**Kick-off: longitudinal seam welding machine, 2000 mm**

Our customer supplies equipment to workshops that roll tanks, boiler jackets and ducts. Their welders now tack and weld the long seam by hand, and sheet distorts. They want a machine that holds a rolled shell and draws a MIG/MAG torch along its seam. We expect 60 machines a year, at a middle price.

**Work**
- Seams up to 2000 mm, in steel and stainless sheet of 0.8 to 3 mm.
- Shells from 200 to 850 mm in diameter. The heaviest is 850 x 2000 x 3 mm, about 1250 N.
- Each edge pressed down with at least 7 N per mm of seam, evenly, though sheet and machine are never quite straight.
- Root of the weld formed, cooled and shielded, seam after seam through a shift.
- Seam 1.0 to 1.3 m above the floor, so that a standing welder can watch it.

**Torch**
- Welding at 150 to 1500 mm/min, and back over the full seam within 25 s.
- Path straight within 0.5 mm over the seam.
- Hand adjustment of at least 25 mm each way, in height and across; at least 100 mm of lift for loading.
- 5 kg at the torch clamp, and a 300 N knock on the torch's neck without damage.
- A standard 15 kg wire spool. Customers bring their own welding source, up to 500 A, with its water cooler.

**Site**
- 230 V single phase, 16 A; air at 6 bar, G1/4.
- Spatter and grinding dust.
- At most 3.5 m long with moving parts at either end of travel, leads and pedals aside; 2.5 m high; under 2 t.
- An emergency stop must work whatever the controller does, and must not drop the shell's edges. The torch must not fall if air fails.

**Making**
We are a steel fabrication and machining shop. Our lathes are too short for 2 m work. There is no money for casting patterns or moulds, but one simple tool is acceptable if it saves work on every machine.

The designer's answer:

**What the seam asks for**

At 7 N/mm on each edge, a 2 m seam puts 28 kN on whatever lies inside the shell. That member must fit a 200 mm shell, and one end must be free for loading. This conflict sets the layout.

**Holding 35 kN inside a 200 mm shell**

1. *A mandrel fixed at the column and latched at its free end.* I plan for 17.2 N/mm from both edges together. A plain 120 mm steel cantilever would sag 17.2 × 2110⁴ / (8 × 210,000 × 10.2 × 10⁶) = 20 mm. Bringing that to 1 mm needs a bar of about 250 mm, which does not enter the smallest shell. With the nose held, the divisor 8 becomes 185 and the sag is 0.86 mm, or about 1 mm with the slot for the backing bar.

2. *Mandrel in C45 peeled bar, 120 mm.* It needs no long lathe; only the short nose is turned. It passes through a 42 mm S355 root plate, bevelled on both sides for welding. The root moment is at most 17.2 × 2110² / 8 = 9.6 kN m, or 57 MPa in the full bar and about 60 MPa at the slot's end. Four M24 bolts hold the plate. Its slots and an M24 jack let the mandrel drop 50 mm, so the root plate can pass under the table's end when the mandrel is drawn out.

3. *A swinging latch.* A rigid root gives 3/8 × 34.6 = 13 kN at the nose; I use 15 kN, because the root yields a little. Two 40 x 20 mm straps carry it: 7,500 / (15 × 20 − 7.5 × 6) = 29 MPa beside the larger pin hole, where a 6 mm set screw also enters. An M20 screw lifts the nose against a set stop, so the bar returns to one height. A friction lining keeps the open latch where it is left.

**Pressing every part of an uneven edge**

4. *Separate fingers under an air hose.* One rigid bar a side would bridge the 1 mm sag and press mainly at the ends. An air cylinder for each finger would mean 56 cylinders. Instead, 28 aluminium fingers a side, 70 mm wide at 72 mm pitch, rock under one flat hose and clamp 2014 mm.

5. *Pressure.* The hose bears through a 50 mm sole, 129 mm from the heel; the tip's edge is 209.5 mm from it. At 2.8 bar each row gives 0.28 × 50 × 129 / 209.5 = 8.6 N/mm. The return springs take about 0.3.

6. *Copper where the arc is.* Finger tips are reversible, and their screws are reached from above through the 72 mm opening in the table. The 30 x 15 mm backing bar is dovetailed into the mandrel. Forty 1 mm holes feed gas to its groove. Water in a soldered copper hairpin removes 1.5 kW at 2 l/min with an 11 K rise.

7. *An extruded heel rail.* A round socket 2.1 m long is slow to machine. Four metres a machine, 250 m a year, justify the one simple die. Slotted carriers set the tip gap from 3 to 15 mm.

**Leaving room for an 850 mm shell**

8. *Backing bar at 1142 mm.* The largest shell then hangs to 292 mm, above the 155 mm legs. It clears the finger carriers by about 4 mm at the narrowest tip gap. The table is two 80 x 120 x 8 mm tubes with welded beds and slopes. A prop runs round behind the shell, from leg to table, because a post beneath would block loading.

**Drawing the torch straight**

9. *A beam behind the seam.* A 140 x 140 x 8 mm tube on two posts carries two size 20 rails, 120 mm apart on ground seats. The posts can be raised or lowered 4 mm to level it.

10. *Rack and pinion.* A 20 mm ball screw with 10 mm lead needs 480 rpm for the return, but over 2.5 m its safe limit against whirling is near 400. A module 2 rack has no such limit. The 200 W servo and 25:1 reducer give 0.64 × 25 × 0.94 / 0.020 = 750 N. About 80 kg of carriage needs some 200 N with chain drag and acceleration. The motor's peak puts 45 N m on a reducer that allows 64. Welding uses 30 to 300 motor rpm. A bare pinion would draw a finger into the rack with about 2,200 N at the motor's peak, so a folded guard under the motor plate closes its sides and back. The gaps left beside rack and beam are 5 mm at most and lie 16 mm or more from the mesh, where ISO 13857 asks for 10 mm.

11. *Feeder on the carriage.* On the floor, it would need a wire conduit that flexes over the whole travel. On the carriage, the torch lead is short. The price is 26 kg more to move, which rails and motor bear easily.

12. *Air lift, then two hand slides.* A 32 mm cylinder pulls (804 − 113) × 0.6 = 415 N against about 140 N. Its 150 mm stroke raises the nozzle to 1310 mm with the height slide centred, above the table. The valve's spring raises the torch, and a pilot check valve holds it. Both dovetail slides travel 30 mm each way; their M10 screws have a 3° lead angle and stay where set.

**Keeping current, dust and people apart**

13. *Column as cabinet.* Electrics sit in a gasketed box inside it, with leads through two multiple glands. Valves and hoses stay outside the box. The phenolic torch arm insulates the torch, and welding current returns from the root plate, away from bearings.

14. *Stops.* Buttons on pendant and foot switch act on a safety relay. It cuts servo power, valve supply and arc start. The clamp valves are bistable, so the edges stay held. Two switches must see the latch shut and its screw up before clamping.

15. *Moving leads.* Lift air, motor, encoder and pendant cables run through a drag chain. Welding cable, gas hose and feeder lead hang from the feeder with slack for full travel.

**Making**

- Base, column, table, posts and beam: sawn tube and laser-cut S235 plate, MAG welded, with seats machined afterwards.
- Fingers, carriage plate and lift slide: milled 6061.
- Copper bar and tips: milled from flat.
- Pins, screws and knobs: turned.
- Door, pendant, electrical box and pinion guard: laser-cut and folded sheet.
- Bought: rails, rack, servo, cylinder, hoses, chain, feeder, torch, valves and controls.

**Assembly and service**

1. Weld the frame, relieve stress, machine seats, paint.
2. Fit the prop from behind, then hoses and finger rows from below.
3. Slide in the mandrel 50 mm low, jack it up and bolt it; fit the latch.
4. Mount posts, beam, rails and rack.
5. Add carriage, drive, lift, slides, torch, feeder and pendant.
6. Lay the chain, fit the electrical panel, hang the door.

Tips are changed in place. A finger slides out along its socket, so the mandrel must first be lowered out of the way and the finger's row taken down.

**Check against the brief**

- Seam 2000 mm: met; torch window 60 to 2060 mm, inside the clamped length.
- Shells 200 to 850 mm: met for round shells; 122 mm over mandrel and bar, and about 4 mm clearance at the largest. Large shells that are out of round: to be tested.
- Heaviest shell, 1250 N: met for static strength. Hung at the open nose, it puts 1250 × 2110 / 169,600 = 16 MPa on the bar's root, besides 11 MPa from the mandrel's own weight; C45 of this size yields at 275 MPa. The root weld's life stays open, as below.
- Sheet to 3 mm: met; the tips open 6 mm. Weld quality at 0.8 mm: to be tested.
- Edge force: met, 8.1 N/mm after the springs at the narrowest tip gap, where the hose's lever is 3 mm shorter. Evenness: to be tested.
- Root cooling and shielding through a shift: to be tested.
- Seam height: met, 1142 mm.
- Welding speed and return: met; return takes 20 s at 100 mm/s.
- Path within 0.5 mm: to be tested for the torch itself. In height it is missed against the seam, as the clamped bar sags about 1 mm away from a straight path. The backing bar's top must be milled to a matching crown, once the sag is worked out with the give of root and latch.
- Adjustment: met with the torch raised, 30 mm each way; missed with it down, where the fingers stop the nozzle sooner, across and downward. Tips set back far enough for 25 mm across would no longer press close beside the weld, and downward the backing bar lies only 1310 − 150 − 1142 = 18 mm below the nozzle, so I ask the buyer: is the full range with the torch raised enough?
- Lift: met, 150 mm.
- 5 kg payload: met; the cylinder's 415 N lifts about 140 N with it, and the torch rod sees 50 × 70 / 785 = 4.5 MPa. 300 N knock: the 20 mm torch rod sees 300 × 273 / 785 = 104 MPa, where S355 yields at 345 MPa. The slit clamp may turn, so holding position is to be tested.
- Length and height: met, about 3.15 m over both ends of travel and 2.21 m.
- Mass: about 1.5 t estimated; to be weighed.
- Supplies: met, 350 W at 230 V; G1/4 inlet.
- Spool and welding source: met; 15 kg spool, torch and return rated 500 A, unions for the source's water, which cools the backing bar only. The torch's heat at full current: to be tested.
- Spatter and dust: the electrics are closed in, but rails and rack lie open; their wear is to be tested.
- Making: met; one extrusion die, no patterns or moulds, no long turning.
- Stop and air failure: provided for; to be tested.
- Price: not costed.

The weak spots are the 1 mm mandrel sag and fatigue at the root weld. Sag and stress would more than double with 6 bar in the hoses. As this weld carries mandrel and shell, the clamp regulator's range ends at 3 bar, which keeps the bar's root stress to 57 × 3 / 2.8 = 61 MPa; 2.8 bar is the working setting. The weld's fatigue life at 3 bar has to be worked out, from the share of the moment that its front bead takes and the number of clampings in the machine's life.

To the buyer: the root weld in the model that follows isn't yet shown to last as long as the machine. Until it is, the model can't be released for manufacture. Release also waits for the backing bar's crown and for your answer on the torch's adjustment.

design.py (build123d, millimetres) builds the pieces and their assembly, and ends with product, the parts list, where each made piece names the folder of its shop programs. Its other words: bodies: what moves as one, the first standing still; joins: how the copies of a body hold; joints: a tree, each at 0 in the pose drawn; stops: copies that meet at the end of a range; loops: pins that close a linkage; couples: gears, screws, belts and cables; springs: their two ends; cables: drawn only; order: each copy with the way it comes from, and how far; show: about six seconds of the product at work; beside: lies by the product; carries: the load of its use; yearly: how many are made in a year; spec: the ratings, loads, sizes and flows of such a product; drives: what moves each axis; tools: tool points with their payload. Part 1 of 6:

FILE: design.py
"""Cantilever longitudinal seam welder, 2000 mm weld length, MIG/MAG.

x runs along the seam from the table's free end, y from the seam to the rear, z up from the floor.
"""

import math
from functools import cache

from build123d import *


X, Y, Z = Vector(1, 0, 0), Vector(0, 1, 0), Vector(0, 0, 1)
ORIGIN = [(0, 0, 0)]
SIDES = (-1, 1)  # front, rear
STANDING = (Align.CENTER, Align.CENTER, Align.MIN)
UPWARD = (Align.CENTER, Align.MIN)

# ISO metric fasteners; socket cap screws are class 12.9, hexagon bolts 8.8
PITCH = {3: 0.5, 4: 0.7, 5: 0.8, 6: 1, 8: 1.25, 10: 1.5, 12: 1.75, 16: 2, 20: 2.5, 24: 3}
CORE = {3: 2.5, 4: 3.3, 5: 4.2, 6: 5, 8: 6.8, 10: 8.5, 12: 10.2, 16: 14, 20: 17.5, 24: 21}
CLEAR = {3: 3.4, 4: 4.5, 5: 5.5, 6: 6.6, 8: 9, 10: 11, 12: 13.5, 16: 17.5, 24: 26}
HEAD = {3: 5.5, 4: 7, 5: 8.5, 6: 10, 8: 13, 10: 16, 12: 18, 16: 24}
SOCKET = {3: 2.5, 4: 3, 5: 4, 6: 5, 8: 6, 10: 8, 12: 10, 16: 14}
FLATS = {3: 5.5, 4: 7, 5: 8, 6: 10, 8: 13, 10: 16, 12: 18, 16: 24, 24: 36}
LOCK_NUT = {4: (3.2, 5, 6.6), 5: (4.7, 6.2, 7.5)}  # height of the hexagon, height in all, collar
WASHER = {3: (3.2, 7, 0.5), 5: (5.3, 10, 1), 8: (8.4, 16, 1.6), 16: (17, 30, 3), 24: (25, 44, 4)}
G18, G18_PITCH, G14, G14_PITCH = 9.73, 0.907, 13.16, 1.337  # G1/8 and G1/4 air ports
VENT = 8  # lets the air out of a tube that is welded shut
LEAD_IN, PIN_PRESS = 0.5, 0.02
SEAT_STOCK = 5  # left on a seat of a weldment, and milled off after welding

# Base
PAD_L, PAD_T, PAD_X = 250, 15, -12
LEG, LEG_WALL, LEG_Y, LEG_TIP, NOSE_MITRE = 140, 6, 205, 32, 50
LEG_TOP = PAD_T + LEG
CAP_T, NOSE_CAP_L = 6, 210
LINER_X, LINER_T = 520, 10

# Table: two clamp beams, each a tube, a bed and a slope
TABLE_L, TABLE_W, TABLE_TOP, END_T, END_PROUD = 2610, 590, 1290, 20, 5
TUBE_W, TUBE_H, TUBE_WALL = 80, 120, 8
SPAN = TABLE_L - 2 * END_T
TUBE_Y, TUBE_IN, TABLE_UNDER = (TABLE_W - TUBE_W) / 2, TABLE_W / 2 - TUBE_W, TABLE_TOP - TUBE_H
BED_Z, BED_T, THROAT = 1182, 20, 36
SLOPE_T, SLOPE_FOOT, SLOPE_ANGLE = 8, 45, 24
SLOPE_W = (TUBE_IN - SLOPE_FOOT) / math.cos(math.radians(SLOPE_ANGLE))
END_LOW, END_ARCH, END_NOTCH = 1125, 1153, 1230  # the end plate's foot, its arch over the shell and the floor of its vee
END_FLAT, END_ARCH_Y, END_VEE_Y = 70, 150, 205
SIDE_BAR = 30
KEEPER_W, KEEPER_H, KEEPER_Y = 10, 16, (43, 127)  # bars each side of the hose; the fingers rest against them
EYE_Y, EYE_Z, BOSS_D, BOSS_L, BOSS_SUNK = 255, 1220, 40, 32, 8

# Column, which is also the cabinet
COLUMN_X, COLUMN_END, COLUMN_W = 2125, TABLE_L - END_T, 540
COLUMN_L, COLUMN_H = COLUMN_END - COLUMN_X, TABLE_UNDER - LEG_TOP
WALL_T, FACE_T, FRAME_T, FLOOR_T = 15, 25, 12, 6
INSIDE_W = COLUMN_W - 2 * WALL_T
FRONT_OPENINGS = [(2266, 907, 110), (2519, 1103, 45), (2519, 256, 45)]  # x, z, diameter
LOOM_OPENING = (2420, 700, 160)
RIB_W, RIB_T, RIB_Z = 110, 15, (300, 750, 990)
DOORWAY_W, DOORWAY_H, DOOR_Z = 440, 790, 666
DOOR_W, DOOR_H, DOOR_D, DOOR_AJAR = 480, 846, 19.5, 7
SHEET_T, SHEET_R = 2, 2
HINGE_D, HINGE_SPACING = 16, 600
LOCK_Y, LOCK_D, LOCK_FLAT, LOCK_CAM = -188, 19, 16, 40
LEAD_NOTCH, RETURN_HOLE = 26, (190, 240, 40)  # ways through the column's face
ROOT_SEAT, ROOT_SEAT_Z, ROOT_SKIM = 256, 735, 2  # milled into the column's face after welding
TAIL_WINDOW, TAIL_WINDOW_Z = (44, 100), 1095  # passes the mandrel's water and gas

# Prop behind the free end
PROP, PROP_WALL, PROP_X, PROP_Y, PROP_LOW, PROP_HIGH = 70, 4, 321, 635, 80, 1230
PROP_PLATE, PROP_BOLTS = (150, 90, 12), 114

# Mandrel, root and jack
MANDREL_D, MANDREL_Z, MANDREL_X, MANDREL_DROP = 120, 1080, 10, 50
ROOT_W, ROOT_T, ROOT_UP, ROOT_DOWN = 250, 42, 78, 285
ROOT_X = COLUMN_X + ROOT_SKIM - ROOT_T
ROOT_BORE, ROOT_BEVEL = MANDREL_D + 0.1, 10  # the mandrel passes through the plate, which is bevelled for welding on both sides
MANDREL_L = ROOT_X + ROOT_T - 1 - MANDREL_X
ROOT_BOLTS = [(y, z) for y in (-96, 96) for z in (0, -249)]  # from the mandrel's axis; the washers pass 4 mm outside the weld
JACK_NUT, JACK_WINDOW = 40, (48, 80)  # the jack's thread in the root plate, and the room over it
RETURN_BOLT = (45, -130)
PITCH_SCREWS = [(y, z) for y in (-92, 92) for z in (-50, -160)]  # tilt the idle mandrel level, so that its root can be shimmed
BAR_W, BAR_H, BAR_ANGLE, BAR_TOP, BAR_STOP = 30, 15, 76, 1142, 20  # dovetailed copper bar
BAR_L, SLOT_R = 2052, 10  # the slot ends short of the root weld
GROOVE_W, GROOVE_D = 6, 1.5
PIPE_D, PIPE_WALL, PIPE_Y, PIPE_Z, PIPE_BEND_X, PIPE_TAIL = 6, 1, 9, 3.5, 45, 40  # cooling hairpin under the bar
GALLERY_W, GALLERY_H, GALLERY_X = 6, 8, (50, BAR_L - 6)  # backing gas
GAS_Z, GAS_RISER, GAS_RISER_D = 30, BAR_L - 10, 3  # its way up through the mandrel
PURGE_D, PURGE_X = 1, [75 + 50 * k for k in range(40)]  # these holes meter the gas evenly along the seam
NOSE_D, NOSE_L, NOSE_PILOT = 60, 92, (25, 20)
SEAT_D, SEAT_PILOT, NOSE_FLAT = 18, (5, 12), (40, 2)  # the 90 degree seat under the nose, its pilot hole, and the flat on top of it
GUIDE, GUIDE_L, GUIDE_Z, GUIDE_GAP, GUIDE_SCREWS = 30, 350, 760, 5, (70, 180, 290)
JACK_BLOCK, JACK_Z, JACK_BOLTS = (40, 100, 45), 680, 66
JACK_JOURNAL, JACK_COLLAR, JACK_THREAD, JACK_TAIL, JACK_PLAY = 20, (36, 12), 94, (16, 54), 0.2
JACK_BEARING = (35, 4)  # needle thrust bearing AXK 2035 between its two races
JACK_HEXAGON, JACK_PIN = (22, 24), 6  # across flats, length

# Finger rows; sizes across are from the seam
FINGERS, FINGER_PITCH, FINGER_W, FIRST_FINGER = 28, 72, 70, 94
FINGER_X = [FIRST_FINGER + k * FINGER_PITCH for k in range(FINGERS)]
WELD_L, WELD_MID = FINGERS * FINGER_PITCH, (FINGER_X[0] + FINGER_X[-1]) / 2
HEEL_Y, HEEL_Z, HEEL_D, HEEL_PLAY, NECK, NECK_R = 214, 1154, 16, 0.3, 9, 3
FINGER_UNDER, FINGER_OVER, FINGER_TAPER = 6, 12, (16, 55)  # about the heel's centre
TIP_GAP, TIP_W, TIP_T, TIP_BEVEL, TIP_SCREWS = 9, 50, 8, 6, 40
TIP_Y = (TIP_GAP + TIP_W) / 2
FINGER_NOSE, FINGER_BROW = 12.5, 23
HOSE_W, HOSE_Y, HOSE_END, HOSE_NIPPLE = 70, sum(KEEPER_Y) / 2, 16, 22
HOSE_L, SOLE_W, HOSE_CLAMP, HOSE_SCREWS = WELD_L + 2 * HOSE_END, 50, (14, 64, 4), 40
HOSE_CLAMP_X = [WELD_MID + s * (WELD_L + HOSE_END) / 2 for s in SIDES]
SPRING_Y, SPRING_D, SPRING_WIRE, SPRING_COILS, SPRING_FREE = 150, 14, 1.6, 5, 30
POCKET_D, FINGER_POCKET, CARRIER_POCKET = 15, 9, 5
ROW_MID, ROW_L = (END_T + COLUMN_X) / 2, COLUMN_X - END_T
CARRIER_L, CARRIER_T, CARRIER_IN, CARRIER_OUT, GAP_TRAVEL = ROW_L - 10, 12, 135, 275, 3  # the slots give tip gaps of 3 to 15
CARRIER_TOP, SIDE_BAR_Y = TABLE_UNDER - SIDE_BAR, (COLUMN_W - SIDE_BAR) / 2
SPRING_L = HEEL_Z - FINGER_UNDER + FINGER_POCKET - CARRIER_TOP + CARRIER_POCKET
SOCKET_LIP, SOCKET_BACK, SOCKET_SCREW, SOCKET_H = 5, 22, 14, 2 * (HEEL_Z - CARRIER_TOP)
GAP_SCREW_X, GAP_SCREW_Z = [*FINGER_X, FINGER_X[-1] + FINGER_PITCH], 1149
CARRIER_SCREW_X = [76 + 180 * k for k in range(12)]
SOCKET_SCREW_X = [ROW_MID + 285 * (k - 3.5) for k in range(8)]
ROW_PIN, ROW_PIN_X = 4, [WELD_MID + s * (WELD_L / 2 + 1.5) for s in SIDES]
TIP_REACH = HEEL_Y - TIP_GAP / 2
CLAMP_ANGLE = math.degrees(math.asin((HEEL_Z - BAR_TOP) / math.hypot(TIP_REACH, FINGER_UNDER)) - math.atan2(FINGER_UNDER, TIP_REACH))
SEAM_X = (60, 2060)  # the torch may be down only between these
GAUGE_H, GAUGE_T, GAUGE_TOE, GAUGE_R, GAUGE_X = 80, 1.2, 6, 2, (2300, 2420)  # two edge gauges, kept on the throat plate

# Latch: it ties the mandrel to the table with 15 kN at 2.8 bar, and 16 kN at 3 bar, where the clamp regulator's range ends
PIVOT_X, PIVOT_Z, PIVOT_D = -25, 1186, 20
STRAP_W, STRAP_T, STRAP_L, LATCH_GAP = 40, 20, 250, 90
FRONT_JOURNAL, PIN_FLATS, PIN_THREAD = 25, (21, 10), (16, 28)
PIVOT_SCREW = (6, 8)  # makes the pin and its nut turn with the straps
DISC, DISC_FITTED = (31.5, 16.3, 1.75), 2.1  # DIN 2093 A 31.5, 2.45 high when free; the nut sets it to 2650 N
LINING_T, LATCH_STOP_T, LATCH_STOP_H = 2, -PIVOT_X - STRAP_W / 2, 5
LATCH_BLOCK = (STRAP_W, LATCH_GAP - 2 * LINING_T, 60)
LATCH_BOLTS = [(y, z) for y in (-25, 25) for z in (-18, 18)]
CROSS_H, CROSS_SCREWS = 30, 20
BRIDGE, BRIDGE_DROP, NOSE_STOP = (35, 20), 50, (8, 28, 60)  # the stop screw's head, shank and dome
LATCH_M, LATCH_SCREW_L, LATCH_SPIGOT, LATCH_RELEASE = 20, 188, (12, 36), 20
LATCH_HEAD, LATCH_HEAD_Z, DOG_TIP = 28, (132, 158), 6  # the coned dog finds its seat from 6 mm aside
DOG_L = (SEAT_D - DOG_TIP) / 2
GRIP_D, GRIP_L, GRIP_PIN = 28, 125, 4
LATCH_SWITCH, SCREW_SWITCH_DROP, SWITCH_GAP = (57, 1168), 162, 2  # one switch sees the strap, one the screw's head
LATCH_OPEN = 180 + math.degrees(math.acos(STRAP_W / 2 / math.hypot(PIVOT_X, END_NOTCH - PIVOT_Z)) - math.atan2(END_NOTCH - PIVOT_Z, -PIVOT_X))

# Guide beam on two posts
RAIL_L, RAIL_Y, RAIL_SPACING, BEAM_X, BEAM_Z = 2700, 440, 120, 1258, 1655
BEAM, BEAM_WALL, SEAT_W, SEAT_T = 140, 8, 30, 11.5
BEAM_FACE, BEAM_TOP = RAIL_Y + SEAT_T, BEAM_Z + BEAM / 2
BEAM_Y = BEAM_FACE + BEAM / 2
POST, POST_WALL, POST_X = 100, 8, (640, 2125)
FLANGE, FLANGE_T, FLANGE_BOLTS = 150, 20, 120
POST_TOP = BEAM_Z - BEAM / 2 - 2 * FLANGE_T
ARM_Z, FOOT_W, FOOT_H, FOOT_BOLTS, FOOT_SLOT, FOOT_TRAVEL = 1228, 210, 124, (156, 56), 18, 4
POST_PAD_Z, LUG, LUG_Z, LUG_SCREW = (-103, 48), (40, 30, 20), 1125, 13
ARM_Y = TABLE_W / 2 + 2 * FLANGE_T
MODULE, PINION_TEETH, RACK_TEETH, RACK_W, RACK_Y, BACKLASH = 2, 20, 400, 20, 458, 0.1
TOOTH = math.pi * MODULE
RACK_L, RACK_PAD, RACK_HOLE = RACK_TEETH * TOOTH, (25, 10), 8
RACK_SHOULDER, RACK_OVERHANG = 5, 27  # the rack's back lies against the shoulder
RACK_SCREW_X = [RACK_L / 2 + 250 * (k - 4.5) for k in range(10)]
STOP_BLOCK, STOP_INSET, STOP_SCREWS, BUFFER_Z, LIMIT_Z = (40, 35, 45), 10, 20, 10, -13
BUFFER_L, LIMIT_L, LIMIT_OUT = 20, 60, 16
HARD_STOP_AT, HARD_STOP_OUT = (11, 3), LIMIT_OUT + 1  # meets the stop block before the striker can reach the switch
STOP_X = [BEAM_X + s * (RAIL_L / 2 - STOP_INSET - STOP_BLOCK[0] / 2) for s in SIDES]
TROUGH, TROUGH_X = (70, 45, 3), (1500, 2440)  # carries the loom behind the beam
SEAM_CAM, SEAM_CAM_Y = (20, 10), 537

# Profile rails: rail, then block
SIZE_20 = dict(w=20, h=17.5, waist=14.6, pitch=60, hole=6, head=9.5, sink=8.5, top=30, gap=4.6, wide=44, long=77.5, steel=50.5, bolts=(36, 32), m=5, deep=6)
MINI_15 = dict(w=15, h=10, waist=12.6, pitch=40, hole=3.5, head=6, sink=4.5, top=16, gap=4, wide=32, long=42, steel=27, bolts=(20, 25), m=3, deep=4)

# Carriage; its own origin is the plate's left edge, on its back, midway between the rails
CARRIAGE = Vector(1022, RAIL_Y - SIZE_20["top"], BEAM_Z)
PLATE_L, PLATE_T, PLATE_Z = 423, 20, (-85, 150)
BLOCKS = [(x, s * RAIL_SPACING / 2) for s in SIDES for x in (42, 272)]
STRIKER_X, STRIKER_SCREWS = (6, 256), (90, 200)
TRAVEL = [STOP_X[k] - s * (STOP_BLOCK[0] / 2 + BUFFER_L) - CARRIAGE.X - STRIKER_X[k] for k, s in enumerate(SIDES)]
DECK_X, DECK_W, DECK_T, DECK_Z, DECK_SCREWS = (38, 222), 137, 12, 105, (55, 130, 205)  # the motor plate
DECK_PIN, DECK_PIN_DEEP, DECK_PINS = (5, 30), 12, (80, 180)
SEAM_SWITCH = (140, SEAM_CAM_Y - CARRIAGE.Y)
MESH_SHIM = 1  # picked from 0.5 to 1.5 on assembly, to set the backlash
PITCH_R = MODULE * PINION_TEETH / 2
MOTOR_X, MOTOR_Y = 78, RACK_Y + RACK_W - MODULE + PITCH_R - CARRIAGE.Y
RACK_X = CARRIAGE.X + MOTOR_X - 175 * TOOTH
MOTOR_W, REDUCER_L, MOTOR_L, ENCODER_L, PILOT_D, REDUCER_PCD = 60, 85, 80, 28, 40, 52  # 60 mm servo frame
SHAFT_D, SHAFT_L, SHOULDER, KEY, KEY_L = 14, 35, 5, 5, 25  # DIN 6885 key 5 x 5
PINION_W, PINION_L, HUB_D, KEYWAY_TO, PINION_CAP = 20, 30.5, 30, 9.3, (22, 2.5)
PINION_GUARD, GUARD_BACK = (64, 43, 30), 27  # it ends 2 mm from the rack's teeth and 5 mm above the beam

# Drag chain
LINK, LINK_H, LINK_W, LINK_CHEEK, LINK_PIN, LINK_FLOOR, LINK_BEND = 75, 56, 90, 4, 16, 5, 46
LOWER_LINKS, BENT_JOINTS, UPPER_LINKS = 7, 7, 12
LINKS, CHAIN_BEND = LOWER_LINKS + BENT_JOINTS - 1 + UPPER_LINKS, 180 / BENT_JOINTS
CHAIN_X, CHAIN_Y, ANCHOR_L, ANCHOR_SCREWS, ANCHOR_LIFT = 1538, 612, 52, (-41, 24), 3
TRAY, TRAY_X = (110, 22, 3), (1475, BEAM_X + RAIL_L / 2)
LANES = [(-26, 8), (-15, 8), (0, 12), (14, 8), (25, 7), (33, 3)]  # across the chain, diameter: two air lines, pendant, motor, encoder, earth
CHAIN_Z = BEAM_TOP + TRAY[2] + LINK_H / 2
CHAIN_RISE = LINK / math.tan(math.radians(CHAIN_BEND / 2))
MAST, MAST_WALL, MAST_AT, SHELF_T = 40, 4, (194, 94), 6
SHELF_Z = CHAIN_Z + CHAIN_RISE - LINK_H / 2 - ANCHOR_LIFT - SHELF_T
MAST_L = SHELF_Z - CARRIAGE.Z - DECK_Z - DECK_T
TOW = (CHAIN_X + (LOWER_LINKS - UPPER_LINKS) * LINK - CARRIAGE.X - MAST_AT[0], CHAIN_Y - CARRIAGE.Y - MAST_AT[1])  # the last pin, from the mast

# Air lift; its own origin is the side plate's lower front corner, on its left face
CHEEK_T, CHEEK_W, CHEEK_H = 12, 355, 320
LIFT = Vector(CARRIAGE.X - CHEEK_T, 60, 1490)
HORN_Y, HORN_Z = (260, 580), (310, 390)  # the side plate reaches over the beam and carries the feeder
CHEEK_SCREWS = (-60, 0, 60, 135)  # up the carriage plate's edge
SLIDE_T, SLIDE_W, LIFT_RAILS, LIFT_BLOCKS, STROKE = 10, 170, (25, 145), (30, 140), 150
SLIDE_X = -MINI_15["top"] - SLIDE_T
RAM_X, RAM_Y, RAM_D, RAM_BORE, RAM_L, RAM_CAP, RAM_PORT, RAM_TAIL = SLIDE_X + SLIDE_T / 2, 215, 42, 32, 275, 26, 13, 50
RAM_NOSE, RAM_ROD, RAM_OUT, RAM_THREAD, BARREL_D = (24, 22), 12, 30, (10, 22), 39
RAM_PLATE, RAM_SCREWS = (60, 80, 12), 60
CLEVIS, CLEVIS_PIN, CLEVIS_REACH, LOCKNUT_H, EAR = 20, 10, 40, 5, 30  # ISO 8140 clevis M10 x 1.25
FLOAT_D, FLOAT_L, FLOAT_STUD = 24, 26, 20  # floating joint M10 x 1.25
RAM_Z = CHEEK_H + RAM_PLATE[2]
EAR_Z = RAM_Z - RAM_OUT - 2 * LOCKNUT_H - FLOAT_L - CLEVIS_REACH
ELBOW_H, ELBOW_REACH, AIR_TUBE = 15, 23, 8

# Two like trim slides: x along the travel, z up from the mounting face
TRIM_L, TRIM_W, TRIM_FLAT, TRIM_H, TRIM_TRAVEL, TRIM_BOLTS = 120, 50, 12, 42, 30, 90
DOVE_W, DOVE_H, DOVE_ANGLE, DOVE_PLAY, DOVE_ROOF = 30, 8, 60, 0.05, 0.5
DOVE_LEAN = 1 / math.tan(math.radians(DOVE_ANGLE))
DOVE_ROOT = DOVE_W / 2 - DOVE_H * DOVE_LEAN
GIB_T, GIB_SEAT, GIB_SCREWS = 4, 15.5, 36
SADDLE_L, SADDLE_BOLTS, LEAD_Z, LEAD_NUT = TRIM_L - 2 * TRIM_TRAVEL, (36, 30), 30, 24
TRIM_END, END_SCREWS = (8, 40), 32
LEAD_THREAD, LEAD_COLLAR, LEAD_JOURNAL = 76, (14, 4), 8  # M10
KNOB_D, KNOB_RIM, KNOB_HUB = 62, 12, (22, 26)
TALL_HUB = 46  # lifts the height knob 22 mm clear of the raised angle
KNOB_SCREW = TRIM_END[0] + KNOB_HUB[1] / 2
TRIM_X, HEIGHT_TRIM, CROSS_TRIM_Z = 952, (150, 1665), 1717
TRIM_OFFSET = 25  # of the height slide, which leaves 26 mm for fingers between its knob and the lift slide
TRIM_BLOCK, TRIM_BLOCK_BOLTS = (80, 25), 50
ANGLE_T, ANGLE_R = 10, 20
ROD_D, ROD_L, ROD_PILOT, ROD_FOOT_T = 20, 224, 14, 12
TORCH_X, TORCH_Z, TORCH_NECK, NOZZLE_L, NECK_L, HANDLE_L = 882, 1310, 18, 80, 138, 195
HOLDER_Z, HOLDER_W, HOLDER_T, HOLDER_END, HOLDER_SCREW, SLIT = 1463, 32, 25, 27, 17, 2
HOLDER_L = TRIM_X - TORCH_X

# Wire feeder on its tray
SKIRT_T, SKIRT_R = 6, 8
FEEDER = Vector(855, 165, LIFT.Z + HORN_Z[1] + SKIRT_T)
FEEDER_W, FEEDER_L, HOOP_D = 160, 600, 18
HOOP = [(12, 4), (12, 200), (100, 286), (235, 286), (270, 4)]
FEEDER_BOLTS = [(x, y) for x in (-50, 50) for y in (50, 130)]
SPOOL_D, SPOOL_W, SPOOL_AT, OUTLET = 300, 100, (-32, 435, 175), (10, 160, 130)
FEEDER_TRAY, FEEDER_TAB, FEEDER_SKIRT, SKIRT_BOLTS = (195, 540), (165, 470), 72, [(y, 342) for y in (300, 420, 540)]

# Pendant; places on its face are from the face's middle
PENDANT = Vector(1230, 215, 1726)
PENDANT_W, PENDANT_H, PENDANT_D, PILLAR, PILLAR_INSET = 390, 330, 108, 10, 11
SCREEN_AT, SCREEN, SCREEN_CUT, GLASS = (-71, 47), (200, 146), (192, 138), (176, 98)  # 7 inch panel cut-out
GASKET, GASKET_FITTED = (5, 3), 2  # foam strip under the pendant's face and the gear box's lid
KEY_COLUMNS, KEY_ROWS, KEY_HOLE, BEZEL = (66, 112, 158), (115, 55, -5, -91), 22.3, 30
KEY_NOTCH = (3.2, 24.1)
BOTTOM_KEYS = [(KEY_COLUMNS[2] * (k - 3) / 3, KEY_ROWS[3]) for k in range(7)]
LAMPS = [(x, KEY_ROWS[0]) for x in KEY_COLUMNS]
GREEN_KEYS = [*[(x, z) for z in KEY_ROWS[1:3] for x in KEY_COLUMNS[:2]], *BOTTOM_KEYS[:5], BOTTOM_KEYS[6]]
WHITE_KEY, RED_KEY, STOP_KEY = (KEY_COLUMNS[2], KEY_ROWS[1]), BOTTOM_KEYS[5], (KEY_COLUMNS[2], KEY_ROWS[2])
KEYS = [*GREEN_KEYS, WHITE_KEY, RED_KEY]
PENDANT_BOLTS = [(x, z) for x in (-105, 130) for z in (-116, 60)]
PENDANT_BACK = PENDANT.Y + SHEET_T + PENDANT_D
SPACER_D, SPACER_WALL, SPACER_L = 20, 5, CARRIAGE.Y - PLATE_T - PENDANT_BACK
PENDANT_GLANDS, PENDANT_RAIL = [(-90, 120), (-140, 120)], (0, -45)
REMOTE, REMOTE_AT, REMOTE_SCREWS = (168, 98, 60), (-93, 45), 100

# Electrics and air: places on the panel are across and up from its middle
PANEL_W, PANEL_H, PANEL_T, PANEL_BOLTS = 420, 480, 4, (390, RIB_Z[1] - RIB_Z[0])
PANEL = Vector(COLUMN_X + FACE_T + RIB_W + PANEL_T, 0, (RIB_Z[0] + RIB_Z[1]) / 2)
CASE, CASE_V, LID_H = (416, 324, 200), 50, 15  # the closed box round the electrics; valves and hoses stay outside it
CASE_PILLARS = [(u, CASE_V + v) for u in (-196, 196) for v in (-150, 150)]
LOOM_GLAND, LOOM_GLAND_AT, FLOOR_GLAND, FLOOR_GLAND_AT, GLAND_DEPTH = 50, 155, 40, 130, 150  # threads; places up the rear wall and along the floor
LOOM_LEADS = {"pendant": 12, "mains": 9, "earth": 4, "motor": 8, "left limit": 4, "encoder": 7, "right limit": 4, "latch": 4, "latch screw": 4, "carriage earth": 3}
FLOOR_LEADS = {"pedals": 6, "front on": 4, "front off": 4, "rear on": 4, "rear off": 4, "lift": 4, "gas": 4, "arc": 4, "door earth": 4}
HAT_W, HAT_H, LONG_HAT, SHORT_HAT, HAT_V = 35, 7.5, 400, 160, 145  # EN 60715 top-hat rail
MODULES = {"Breaker": (-166, 36, 85, 70), "Contactor": (-124, 45, 80, 85), "Safety relay": (-77, 45, 90, 100), "PLC": (13, 130, 90, 75),
           "Terminal row": (132, 104, 50, 45)}  # place, width, height, depth
GEAR_V = -5
DRIVE_AT, DRIVE, FILTER_AT, FILTER = (-172, GEAR_V), (50, 150, 130), (-100, GEAR_V), (50, 70, 30)
FILTER_TABS, SPADE = (24, 54), (6.3, 0.8, 8)  # DIN 46244 blade terminals
SUPPLY_AT, SUPPLY_BOLTS = (-5, GEAR_V), (77, 105)
BOARD_AT, BOARD, BOARD_BOLTS, STANDOFF_L = (130, GEAR_V), (120, 80, 1.6), (110, 70), 10
BOARD_SUPPLY, BOARD_INPUTS, BOARD_OUTPUTS = (-38, 32), (10, 32), [(25 * (k - 1.5), -32) for k in range(4)]  # outputs: two clamps, lift and gas, arc start
MANIFOLD_AT, MANIFOLD, VALVE_PITCH, CHECK_T = (40, -184), (130, 50, 25), 30, 20
GAS_VALVE_AT, GAS_VALVE, GAS_PORTS, GAS_VALVE_BOLTS = (-125, -184), 44, 22, 32
BACK = Vector((COLUMN_X + COLUMN_END) / 2, COLUMN_W / 2, 0)  # places on the column's back are to the right and up, seen from behind
ISOLATOR_AT, ISOLATOR = (-100, 920), (80, 100, 70)
REGULATORS_AT, AIR_HOLE = [(85, 480), (-95, 480)], (-5, 575, 40)
INLET_AT, INLET, INLET_PORTS, INLET_SCREWS = (-5, 385), (70, 30, 30), 20, 54
SOCKETS_AT, SOCKET_PLATE, SOCKET_WINDOW = (-50, 270), (270, 170, 3), (220, 120)
RETURN_SOCKET, CONTROL_SOCKETS = (0, -30), [(-80, -30), (-80, 30)]  # pedals, arc start
HOSE_UNIONS = [(85 - 50 * k, 30) for k in range(3)]  # backing gas, water in, water out
SOCKET_BOLTS = (SOCKET_PLATE[0] - 24, SOCKET_PLATE[1] - 24)
EARTH_AT, DOOR_EARTH, PLUG_AT = (-170, 420), (-170, -60), (2700, 520)
PEDALS_AT, PEDALS = (2400, 640), (300, 220, 130)  # put away behind the column; in use they stand at the loader's feet
FEEDER_PLUGS = {"Welding plug": (780, 36), "Gas nipple": (720, 20), "Feeder plug": (840, 24)}  # place behind the seam, diameter
FEEDER_PLUG_X = 1950


# ---------------------------------------------------------------- features


def facing(at, way, across=None):
    """A place whose z axis points along way."""
    return Plane(origin=at, z_dir=way, x_dir=across).location


def grid(a, b):
    return [(u * a / 2, v * b / 2) for u in SIDES for v in SIDES]


def both(size):
    return -size / 2, size / 2


def block(x, y, z, mode=Mode.ADD):
    with Locations((min(x), min(y), min(z))):
        Box(*(abs(b - a) for a, b in (x, y, z)), align=Align.MIN, mode=mode)


def boss(d, length, spots=ORIGIN, way=Z, mode=Mode.ADD):
    with Locations(*[facing(spot, way) for spot in spots]):
        Cylinder(d / 2, length, align=STANDING, mode=mode)


def holes(d, depth, spots=ORIGIN, way=Z):
    boss(d, depth, spots, way, Mode.SUBTRACT)


def tapped(m, depth, spots, way):
    """Blind threads, drilled three pitches deeper."""
    holes(m, depth, spots, way)
    holes(CORE[m], depth + 3 * PITCH[m], spots, way)


def counterbored(m, depth, spots, way):
    holes(CLEAR[m], depth, spots, way)
    holes(HEAD[m] + 1, m + 0.5, spots, way)


def outline(points):
    with BuildSketch() as sketch:
        with BuildLine():
            Polyline(*points, close=True)
        make_face()
    return sketch.sketch


def turned(profile):
    """Revolves (diameter, z) corners about z."""
    revolve(Plane.XZ * outline([(d / 2, z) for d, z in profile]), Axis.Z)


def rounded(w, h, r):
    with BuildSketch() as sketch:
        RectangleRounded(w, h, r)
    return sketch.sketch


def hexagon(flats):
    with BuildSketch() as sketch:
        RegularPolygon(flats / 2, 6, major_radius=False)
    return sketch.sketch


def corner(wall):
    """Outside corner radius of EN 10210 hollow sections."""
    return 1.5 * wall


def hollow_section(w, h, wall):
    with BuildSketch() as sketch:
        RectangleRounded(w, h, corner(wall))
        RectangleRounded(w - 2 * wall, h - 2 * wall, corner(wall) - wall, mode=Mode.SUBTRACT)
    return sketch.sketch


def folded_channel(width, depth, t, r):
    with BuildSketch() as sketch:
        RectangleRounded(width, 2 * depth, r + t, align=UPWARD)
        with Locations((0, t)):
            RectangleRounded(width - 2 * t, 2 * depth, r, align=UPWARD, mode=Mode.SUBTRACT)
        Rectangle(width, depth, align=UPWARD, mode=Mode.INTERSECT)
    return sketch.sketch


def folded_angle(a, b, t, r):
    with BuildSketch() as sketch:
        RectangleRounded(2 * a, 2 * b, r + t, align=Align.MIN)
        with Locations((t, t)):
            RectangleRounded(2 * a, 2 * b, r, align=Align.MIN, mode=Mode.SUBTRACT)
        Rectangle(a, b, align=Align.MIN, mode=Mode.INTERSECT)
    return sketch.sketch


def folded_pan(w, h, depth):
    """Sheet on z = 0 with four flanges up."""
    bend = SHEET_R + SHEET_T
    extrude(Plane.XZ * folded_channel(w, depth, SHEET_T, SHEET_R), h / 2 - bend, both=True)
    extrude(Plane.YZ * folded_channel(h, depth, SHEET_T, SHEET_R), w / 2 - bend, both=True)


def pillar(long):
    with BuildPart() as bar:
        extrude(hexagon(PILLAR), long)
        tapped(4, 10, ORIGIN, Z)
        tapped(4, 10, [(0, 0, long)], -Z)
    return bar.part


def mitred_tube(size, wall, length, start=0, end=0):
    """Square tube up z; a mitre lengthens or shortens its +x side."""
    extrude(Plane.XY.offset(-size) * hollow_section(size, size, wall), length + 2 * size)
    for z, angle, keep in ((0, start, Keep.TOP), (length, end, Keep.BOTTOM)):
        split(bisect_by=Plane((0, 0, z), z_dir=(-math.tan(math.radians(angle)), 0, 1)), keep=keep)


def rail_holes(size, length):
    count = int(length // size["pitch"])
    return [size["pitch"] * (k - (count - 1) / 2) for k in range(count)]


def on_bar(side, x):
    """The rear side bar is the front one turned end for end."""
    return ROW_MID - side * (x - ROW_MID)


def reducer_bolts():
    return grid(*[REDUCER_PCD / math.sqrt(2)] * 2)


# ---------------------------------------------------------------- base and prop

LEG_START = LEG_TIP + LEG / 2 * math.tan(math.radians(NOSE_MITRE))
LEG_L = COLUMN_END - CAP_T - LEG_START
PROP_FOOT_L = PROP_Y - LEG_Y - LEG / 2 - 2 * PROP_PLATE[2]
PROP_HEAD_L = PROP_Y - TABLE_W / 2 - 2 * PROP_PLATE[2]


@cache
def make_leg():
    with BuildPart() as leg:
        mitred_tube(LEG, LEG_WALL, LEG_L, start=NOSE_MITRE)
        holes(VENT, LEG_WALL, [(-LEG / 2, 0, LEG_L / 2)], X)
    return leg.part


@cache
def make_cross_tube():
    with BuildPart() as tube:
        extrude(hollow_section(LEG, LEG, LEG_WALL), LEG_Y - LEG / 2, both=True)
    return tube.part


@cache
def make_nose_cap():
    with BuildPart() as cap:
        block((0, NOSE_CAP_L), both(LEG), (0, CAP_T))
        fillet(cap.edges().filter_by(Axis.Z), CAP_T)
    return cap.part


@cache
def make_tube_cap():
    """Closes the legs and the guide beam."""
    with BuildPart() as cap:
        extrude(rounded(LEG, LEG, corner(BEAM_WALL)), CAP_T)
    return cap.part


@cache
def make_floor_pad():
    with BuildPart() as pad:
        block((0, PAD_L), both(LEG), (0, PAD_T))
    return pad.part


@cache
def make_leg_liner():
    with BuildPart() as liner:
        block((0, COLUMN_X - LINER_X), (0, LEG), (0, LINER_T))
    return liner.part


@cache
def make_prop_upright():
    with BuildPart() as tube:
        mitred_tube(PROP, PROP_WALL, PROP_HIGH - PROP_LOW, start=-45, end=45)
        holes(VENT, PROP_WALL, [(PROP / 2, 0, PROP)], -X)
    return tube.part


@cache
def make_prop_foot():
    with BuildPart() as tube:
        mitred_tube(PROP, PROP_WALL, PROP_FOOT_L, end=45)
    return tube.part


@cache
def make_prop_head():
    with BuildPart() as tube:
        mitred_tube(PROP, PROP_WALL, PROP_HEAD_L, end=45)
    return tube.part


def prop_plate(hole):
    with BuildPart() as plate:
        extrude(rounded(*PROP_PLATE[:2], 6), PROP_PLATE[2])
        holes(hole, PROP_PLATE[2], [(x, 0, 0) for x in both(PROP_BOLTS)])
    return plate.part


@cache
def make_prop_flange():
    return prop_plate(CLEAR[10])


@cache
def make_prop_pad():
    return prop_plate(10)


# ---------------------------------------------------------------- column


@cache
def make_column_front():
    with BuildPart() as wall:
        with BuildSketch():
            Rectangle(COLUMN_L, COLUMN_H, align=Align.MIN)
            for x, z, d in FRONT_OPENINGS:
                with Locations((x - COLUMN_X, z - LEG_TOP)):
                    Circle(d / 2, mode=Mode.SUBTRACT)
        extrude(amount=WALL_T)
    return wall.part


def ear_screws(at, size):
    """A unit's two fixing screws, above and below it."""
    return [(at[0], at[1] + v) for v in both(size[1] + 14)]


REGULATOR = (50, 50, 50)
REGULATOR_SCREWS = [(u + du, v + 34) for u, v in REGULATORS_AT for du in both(56)]
SOCKET_PLATE_SCREWS = [(SOCKETS_AT[0] + u, SOCKETS_AT[1] + v) for u, v in grid(*SOCKET_BOLTS)]


@cache
def make_column_back():
    with BuildPart() as wall:
        with BuildSketch():
            Rectangle(COLUMN_L, COLUMN_H, align=UPWARD)
            for u, v, d in ((BACK.X - LOOM_OPENING[0], *LOOM_OPENING[1:]), AIR_HOLE):
                with Locations((u, v - LEG_TOP)):
                    Circle(d / 2, mode=Mode.SUBTRACT)
            with Locations((SOCKETS_AT[0], SOCKETS_AT[1] - LEG_TOP)):
                RectangleRounded(*SOCKET_WINDOW, 12, mode=Mode.SUBTRACT)
        extrude(amount=WALL_T)
        with Locations((0, -LEG_TOP)):
            holes(5, WALL_T, [*ear_screws(ISOLATOR_AT, ISOLATOR), *REGULATOR_SCREWS, *SOCKET_PLATE_SCREWS])
            holes(5, WALL_T, about(INLET_AT, [(u, 0) for u in both(INLET_SCREWS)]))
            holes(8, WALL_T, [EARTH_AT])
    return wall.part


def bulkhead():
    """A wall across the column; its tongue rises between the tubes to the beds."""
    with BuildSketch() as sketch:
        Rectangle(INSIDE_W, COLUMN_H, align=UPWARD)
        Rectangle(2 * TUBE_IN - 2, BED_Z - LEG_TOP, align=UPWARD)
    return sketch.sketch


@cache
def make_column_face():
    with BuildPart() as face:
        extrude(bulkhead(), FACE_T)
        with BuildSketch():
            with Locations(*[(y, BED_Z - LEG_TOP) for y in (-HOSE_Y, HOSE_Y)]):
                SlotOverall(2 * LEAD_NOTCH, LEAD_NOTCH, rotation=90)
            with Locations((RETURN_HOLE[0], RETURN_HOLE[1] - LEG_TOP)):
                Circle(RETURN_HOLE[2] / 2)
            with Locations((0, TAIL_WINDOW_Z - LEG_TOP)):
                RectangleRounded(*TAIL_WINDOW, 13)
        extrude(amount=FACE_T, mode=Mode.SUBTRACT)
        with BuildSketch():
            with Locations((0, ROOT_SEAT_Z - LEG_TOP)):
                RectangleRounded(ROOT_SEAT, COLUMN_H, 10, align=UPWARD)
        extrude(amount=ROOT_SKIM, mode=Mode.SUBTRACT)
        holes(24, FACE_T, [(y, MANDREL_Z + z - LEG_TOP) for y, z in ROOT_BOLTS])
        holes(12, FACE_T, [(y, JACK_Z + JACK_BLOCK[2] / 2 - LEG_TOP) for y in both(JACK_BOLTS)])
    return face.part


@cache
def make_door_frame():
    with BuildPart() as frame:
        extrude(bulkhead(), FRAME_T)
        extrude(Pos(0, DOOR_Z - LEG_TOP) * rounded(DOORWAY_W, DOORWAY_H, 12), FRAME_T, mode=Mode.SUBTRACT)
    return frame.part


@cache
def make_column_floor():
    with BuildPart() as floor:
        block((0, COLUMN_L - FACE_T - FRAME_T), both(INSIDE_W), (0, FLOOR_T))
    return floor.part


@cache
def make_column_rib():
    with BuildPart() as rib:
        block((0, RIB_W), both(INSIDE_W), (0, RIB_T))
        chamfer(rib.edges().filter_by(Axis.Z).group_by(Axis.X)[0], RIB_T)  # clears the corner welds
        tapped(6, 12, [(RIB_W, y, RIB_T / 2) for y in both(PANEL_BOLTS[0])], -X)
    return rib.part


@cache
def make_door():
    with BuildPart() as door:
        folded_pan(DOOR_W, DOOR_H, DOOR_D)
        with BuildSketch():
            with Locations((-LOCK_Y, 0)):
                Circle(LOCK_D / 2 + 0.1)
                Rectangle(2 * LOCK_D, LOCK_FLAT + 0.2, mode=Mode.INTERSECT)
        extrude(amount=SHEET_T, mode=Mode.SUBTRACT)
        holes(5, SHEET_T, [DOOR_EARTH])  # for a self-clinching M5 stud
    return door.part


def about(at, spots):
    return [(at[0] + u, at[1] + v) for u, v in spots]


def hat_screws(at, length):
    return about(at, [(u, 0) for u in both(length - 20)])


PANEL_SCREWS = [*ear_screws(DRIVE_AT, DRIVE), *ear_screws(FILTER_AT, FILTER)]
MANIFOLD_SCREWS = [*about(MANIFOLD_AT, [(u, 17) for u in both(MANIFOLD[0] - 20)]), *about(GAS_VALVE_AT, [(u, 0) for u in both(GAS_VALVE_BOLTS)])]


@cache
def make_gear_panel():
    with BuildPart() as panel:
        extrude(rounded(PANEL_W, PANEL_H, 6), PANEL_T)
        holes(CLEAR[6], PANEL_T, grid(*PANEL_BOLTS))
        holes(CLEAR[3], PANEL_T, about(SUPPLY_AT, grid(*SUPPLY_BOLTS)))
        holes(4, PANEL_T, [*PANEL_SCREWS, *hat_screws((0, HAT_V), LONG_HAT), *MANIFOLD_SCREWS])
        holes(CLEAR[4], PANEL_T, CASE_PILLARS)
        holes(3, PANEL_T, about(BOARD_AT, grid(*BOARD_BOLTS)))
    return panel.part


@cache
def make_case_hood():
    """Top and front of the gear box; y runs out from the panel."""
    wide, high, deep = CASE
    with BuildPart() as hood:
        extrude(Plane.XZ * folded_angle(wide, high - SHEET_T, SHEET_T, SHEET_R), -deep)
    return hood.part


@cache
def make_case_floor():
    """Floor and rear of the gear box, each with a gland."""
    wide, high, _ = CASE
    with BuildPart() as floor:
        add(make_case_hood())
        holes(FLOOR_GLAND + 0.5, SHEET_T, [(wide / 2 - FLOOR_GLAND_AT, GLAND_DEPTH)])
        holes(LOOM_GLAND + 0.5, SHEET_T, [(0, GLAND_DEPTH, LOOM_GLAND_AT - CASE_V + high / 2)], X)
    return floor.part


@cache
def make_case_lid():
    lap = 2 * (SHEET_R + SHEET_T)
    with BuildPart() as lid:
        folded_pan(CASE[0] + lap, CASE[1] + lap, LID_H)
        holes(CLEAR[4], SHEET_T, about((0, -CASE_V), CASE_PILLARS))
    return lid.part


@cache
def make_case_pillar():
    return pillar(CASE[2] + GASKET_FITTED)


@cache
def make_socket_plate():
    t = SOCKET_PLATE[2]
    with BuildPart() as plate:
        extrude(rounded(*SOCKET_PLATE[:2], 6), t)
        holes(CLEAR[5], t, grid(*SOCKET_BOLTS))
        holes(30.5, t, [RETURN_SOCKET])
        holes(20.5, t, CONTROL_SOCKETS)
        holes(16.5, t, HOSE_UNIONS)
    return plate.part


@cache
def make_relay_board():
    with BuildPart() as board:
        block(both(BOARD[0]), both(BOARD[1]), (0, BOARD[2]))
        holes(3.2, BOARD[2], grid(*BOARD_BOLTS))
    return board.part


# ---------------------------------------------------------------- table


@cache
def make_table_tube():
    with BuildPart() as tube:
        extrude(hollow_section(TUBE_W, TUBE_H, TUBE_WALL), SPAN)
    return tube.part


@cache
def make_table_bed():
    with BuildPart() as bed:
        block((0, SPAN), both(TUBE_IN - THROAT), (0, BED_T))
        holes(BED_T, BED_T, [(SPAN - COLUMN_L / 2, 0)])  # vents the box into the column
        holes(5, BED_T, [(x - END_T, HOSE_Y + y - (TUBE_IN + THROAT) / 2) for x in HOSE_CLAMP_X for y in both(HOSE_SCREWS)])
    return bed.part


@cache
def make_table_slope():
    with BuildPart() as slope:
        block(both(SPAN), (0, SLOPE_W), (0, SLOPE_T))
    return slope.part


@cache
def make_throat_plate():
    """Keeps spatter out of the column."""
    with BuildPart() as plate:
        block((0, COLUMN_L), both(2 * THROAT), (0, SLOPE_T))
    return plate.part


def table_end():
    """Seen along the seam, from the plate's lower edge."""
    wide, top = TABLE_W / 2 + END_PROUD, TABLE_TOP + END_PROUD
    half = [(END_FLAT, END_ARCH), (END_ARCH_Y, END_LOW), (wide, END_LOW), (wide, top), (END_VEE_Y, top), (END_FLAT, END_NOTCH)]
    with BuildSketch() as sketch:
        Polygon(*[(s * y, z - END_LOW) for s in (1, -1) for y, z in half[::s]], align=None)
        fillet(sketch.vertices().filter_by(lambda v: abs(v.X) > END_VEE_Y + 1), 14)
        with Locations(*[(s * EYE_Y, EYE_Z - END_LOW) for s in SIDES]):
            Circle(BOSS_D / 2 + 0.1, mode=Mode.SUBTRACT)
    return sketch.sketch


@cache
def make_latch_end_plate():
    with BuildPart() as plate:
        extrude(table_end(), END_T)
        holes(10, END_T, about((0, PIVOT_Z - END_LOW), LATCH_BOLTS))
        holes(12, END_T, [(LATCH_SWITCH[0], LATCH_SWITCH[1] - END_LOW)])  # M12 x 1
    return plate.part


@cache
def make_column_end_plate():
    with BuildPart() as plate:
        extrude(table_end(), END_T)
    return plate.part


@cache
def make_eye_boss():
    with BuildPart() as seat:
        boss(BOSS_D, BOSS_L)
        holes(20, BOSS_L)  # for a DIN 580 M20 eye, which bears 600 kg from the side
    return seat.part


@cache
def make_side_bar():
    with BuildPart() as bar:
        block(both(ROW_L), both(SIDE_BAR), (0, SIDE_BAR))
        holes(8, SIDE_BAR, [(x - ROW_MID, -SIDE_BAR / 2, GAP_SCREW_Z - CARRIER_TOP) for x in GAP_SCREW_X], Y)
        tapped(8, 16, [(x - ROW_MID, 0, 0) for x in CARRIER_SCREW_X], Z)
    return bar.part


@cache
def make_hose_keeper():
    with BuildPart() as bar:
        block(both(ROW_L), both(KEEPER_W), (0, KEEPER_H))
    return bar.part


@cache
def make_seam_gauge():
    """Stands between two front fingers, with its toe in the bar's groove and its side against the front bed.

    Its long edge then lies on the seam line at any tip gap: the first edge is butted to it and clamped.
    """
    toe = GROOVE_W / 2
    with BuildPart() as gauge:
        with BuildSketch():
            Polygon((0, 0), (GAUGE_H, 0), (GAUGE_H, THROAT), (GAUGE_TOE, THROAT), (GAUGE_TOE, toe), (0, toe), align=None)
            fillet(vertices().filter_by(lambda v: v.X > GROOVE_D), GAUGE_R)
        extrude(amount=GAUGE_T)
    return gauge.part


# ---------------------------------------------------------------- finger rows


def carrier(side):
    with BuildPart() as plate:
        with BuildSketch():
            with Locations((0, side * ((CARRIER_IN + CARRIER_OUT) / 2 - HEEL_Y))):
                Rectangle(CARRIER_L, CARRIER_OUT - CARRIER_IN)
            with Locations((CARRIER_L / 2, side * (CARRIER_IN - HEEL_Y))):
                RectangleRounded(2 * GUIDE, 2 * GUIDE, 6, mode=Mode.SUBTRACT)  # passes the root guide
            with Locations(*[(on_bar(side, x) - ROW_MID, side * (SIDE_BAR_Y - HEEL_Y)) for x in CARRIER_SCREW_X]):
                SlotCenterToCenter(2 * GAP_TRAVEL, CLEAR[8], rotation=90, mode=Mode.SUBTRACT)
        extrude(amount=CARRIER_T)
        holes(POCKET_D, CARRIER_POCKET, [(x - ROW_MID, side * (SPRING_Y - HEEL_Y), CARRIER_T) for x in FINGER_X], -Z)
        counterbored(6, CARRIER_T, [(x - ROW_MID, side * SOCKET_SCREW, 0) for x in SOCKET_SCREW_X], Z)
    return plate.part


@cache
def make_front_carrier():
    return carrier(-1)


@cache
def make_rear_carrier():
    return carrier(1)


@cache
def make_heel_rail():
    """Extruded through the maker's own die, 250 m a year. Its own origin is on the socket's axis, at its middle."""
    with BuildPart() as rail:
        block(both(CARRIER_L), (-SOCKET_LIP, SOCKET_BACK), both(SOCKET_H))
        holes(HEEL_D + HEEL_PLAY, CARRIER_L, [(-CARRIER_L / 2, 0, 0)], X)
        holes(6, SOCKET_H, [(x - ROW_MID, SOCKET_SCREW, -SOCKET_H / 2) for x in SOCKET_SCREW_X])
        holes(ROW_PIN - PIN_PRESS, SOCKET_H, [(x - ROW_MID, 1, -SOCKET_H / 2) for x in ROW_PIN_X])
    return rail.part


@cache
def make_finger():
    """Its own origin is the middle of the heel; the tip lies toward -y."""
    rebate, seat = TIP_W - TIP_REACH, TIP_T - FINGER_UNDER
    nose, brow = FINGER_NOSE - HEEL_Y, FINGER_BROW - HEEL_Y
    neck, full = FINGER_TAPER
    with BuildPart() as finger:
        with BuildSketch(Plane.YZ):
            Polygon((0, NECK / 2), (-neck, NECK / 2), (-full, FINGER_OVER), (brow, FINGER_OVER), (nose, seat + 2), (nose, seat), (rebate, seat),
                    (rebate, -FINGER_UNDER), (-full, -FINGER_UNDER), (-neck, -NECK / 2), (0, -NECK / 2), align=None)
            Circle(HEEL_D / 2)
            fillet(vertices().filter_by(lambda v: -HEEL_D / 2 < v.X < 0), NECK_R)
        extrude(amount=FINGER_W / 2, both=True)
        holes(CLEAR[5], FINGER_OVER - seat, [(x, TIP_Y - HEEL_Y, FINGER_OVER) for x in both(TIP_SCREWS)], -Z)
        holes(POCKET_D, FINGER_POCKET, [(0, SPRING_Y - HEEL_Y, -FINGER_UNDER)])
    return finger.part


@cache
def make_finger_tip():
    """Bevelled on both edges, so that it can be turned round when one is burnt."""
    with BuildPart() as tip:
        Box(FINGER_W, TIP_W, TIP_T, align=STANDING)
        chamfer(tip.edges().filter_by(Axis.X).group_by(Axis.Z)[-1], TIP_BEVEL)
        holes(5, TIP_T, [(x, 0, 0) for x in both(TIP_SCREWS)])
    return tip.part


@cache
def make_hose_clamp():
    with BuildPart() as strip:
        extrude(rounded(*HOSE_CLAMP[:2], 2), HOSE_CLAMP[2])
        holes(CLEAR[5], HOSE_CLAMP[2], [(0, y) for y in both(HOSE_SCREWS)])
    return strip.part

@cache
def make_return_spring():
    with BuildPart() as spring:
        boss(SPRING_D, SPRING_L)
        holes(SPRING_D - 2 * SPRING_WIRE, SPRING_L)
    return spring.part


# ---------------------------------------------------------------- mandrel and jack

SLOT_FLOOR = BAR_TOP - BAR_H - MANDREL_Z
BAR_PLAY = 0.15


def hairpin(end, z):
    """The cooling pipe's centre line, from and to the root."""
    with BuildLine() as path:
        Line((end, -PIPE_Y, z), (PIPE_BEND_X, -PIPE_Y, z))
        ThreePointArc((PIPE_BEND_X, -PIPE_Y, z), (PIPE_BEND_X - PIPE_Y, 0, z), (PIPE_BEND_X, PIPE_Y, z))
        Line((PIPE_BEND_X, PIPE_Y, z), (end, PIPE_Y, z))
    return path.line


@cache
def make_mandrel():
    with BuildPart() as mandrel:
        boss(MANDREL_D, MANDREL_L, way=X)  # peeled bar with a welded nose, as it is too long for the lathe
        slot = Pos(0, 0, SLOT_FLOOR) * rounded(2 * (BAR_L + SLOT_R), BAR_W + 2 * BAR_PLAY, SLOT_R)
        extrude(slot, BAR_H, taper=90 - BAR_ANGLE, mode=Mode.SUBTRACT)
        holes(NOSE_PILOT[0], NOSE_PILOT[1] + 2, way=X)
        tapped(6, 12, [(BAR_STOP, 0, SLOT_FLOOR)], -Z)
        holes(PIPE_D + 0.5, MANDREL_L - BAR_L, [(MANDREL_L, s * PIPE_Y, SLOT_FLOOR + PIPE_Z) for s in SIDES], -X)
        holes(10, 10, [(MANDREL_L, 0, GAS_Z)], -X)  # M10 x 1 gas port
        holes(9, MANDREL_L - GAS_RISER + 5, [(MANDREL_L, 0, GAS_Z)], -X)
        holes(GAS_RISER_D, SLOT_FLOOR - GAS_Z, [(GAS_RISER, 0, SLOT_FLOOR)], -Z)
    return mandrel.part


@cache
def make_backing_bar():
    """The slot's floor closes the gas gallery, which feeds the groove through a row of holes."""
    foot, lean = BAR_W / 2, BAR_H / math.tan(math.radians(BAR_ANGLE))
    with BuildPart() as bar:
        extrude(Plane.YZ * outline([(-foot, 0), (foot, 0), (foot - lean, BAR_H), (lean - foot, BAR_H)]), BAR_L, dir=X)
        block((0, BAR_L), both(GROOVE_W), (BAR_H - GROOVE_D, BAR_H), Mode.SUBTRACT)
        with BuildSketch():  # the cooling pipe's bed
            with Locations((BAR_L, 0)):
                SlotCenterToCenter(2 * (BAR_L - PIPE_BEND_X), 2 * PIPE_Y + PIPE_D)
                SlotCenterToCenter(2 * (BAR_L - PIPE_BEND_X), 2 * PIPE_Y - PIPE_D, mode=Mode.SUBTRACT)
        extrude(amount=PIPE_Z + PIPE_D / 2, mode=Mode.SUBTRACT)
        with BuildSketch():
            with Locations((sum(GALLERY_X) / 2, 0)):
                SlotCenterToCenter(GALLERY_X[1] - GALLERY_X[0], GALLERY_W)
        extrude(amount=GALLERY_H, mode=Mode.SUBTRACT)
        holes(PURGE_D, BAR_H, [(x, 0) for x in PURGE_X])
        holes(CLEAR[6], BAR_H, [(BAR_STOP, 0, BAR_H)], -Z)
        holes(HEAD[6] + 1, BAR_H - 7, [(BAR_STOP, 0, BAR_H)], -Z)
    return bar.part


PIPE_END = MANDREL_L + PIPE_TAIL


@cache
def make_cooling_pipe():
    """2 litres of water a minute take 1.5 kW out of the bar, and warm by 11 K."""
    path = hairpin(PIPE_END, PIPE_Z)
    with BuildPart() as pipe:
        with BuildSketch(Plane((PIPE_END, -PIPE_Y, PIPE_Z), z_dir=-X)):
            Circle(PIPE_D / 2)
            Circle(PIPE_D / 2 - PIPE_WALL, mode=Mode.SUBTRACT)
        sweep(path=path)
    return pipe.part


LATCH_ON_NOSE = MANDREL_X - PIVOT_X


@cache
def make_mandrel_nose():
    """+x is its underside."""
    pilot, long = NOSE_PILOT[0] - 0.1, NOSE_PILOT[1]
    flat, flat_deep = NOSE_FLAT
    with BuildPart() as nose:
        turned([(0, -long), (pilot - 2, -long), (pilot, 1 - long), (pilot, 0), (NOSE_D, 0), (NOSE_D, NOSE_L - 6), (NOSE_D - 12, NOSE_L), (0, NOSE_L)])
        with Locations(facing((NOSE_D / 2 + 1, 0, LATCH_ON_NOSE), -X)):
            Cone(SEAT_D / 2 + 1, 0, SEAT_D / 2 + 1, align=STANDING, mode=Mode.SUBTRACT)
        holes(*SEAT_PILOT, [(NOSE_D / 2, 0, LATCH_ON_NOSE)], -X)
        block((-NOSE_D, flat_deep - NOSE_D / 2), both(NOSE_D), [LATCH_ON_NOSE + z for z in both(flat)], Mode.SUBTRACT)
    return nose.part
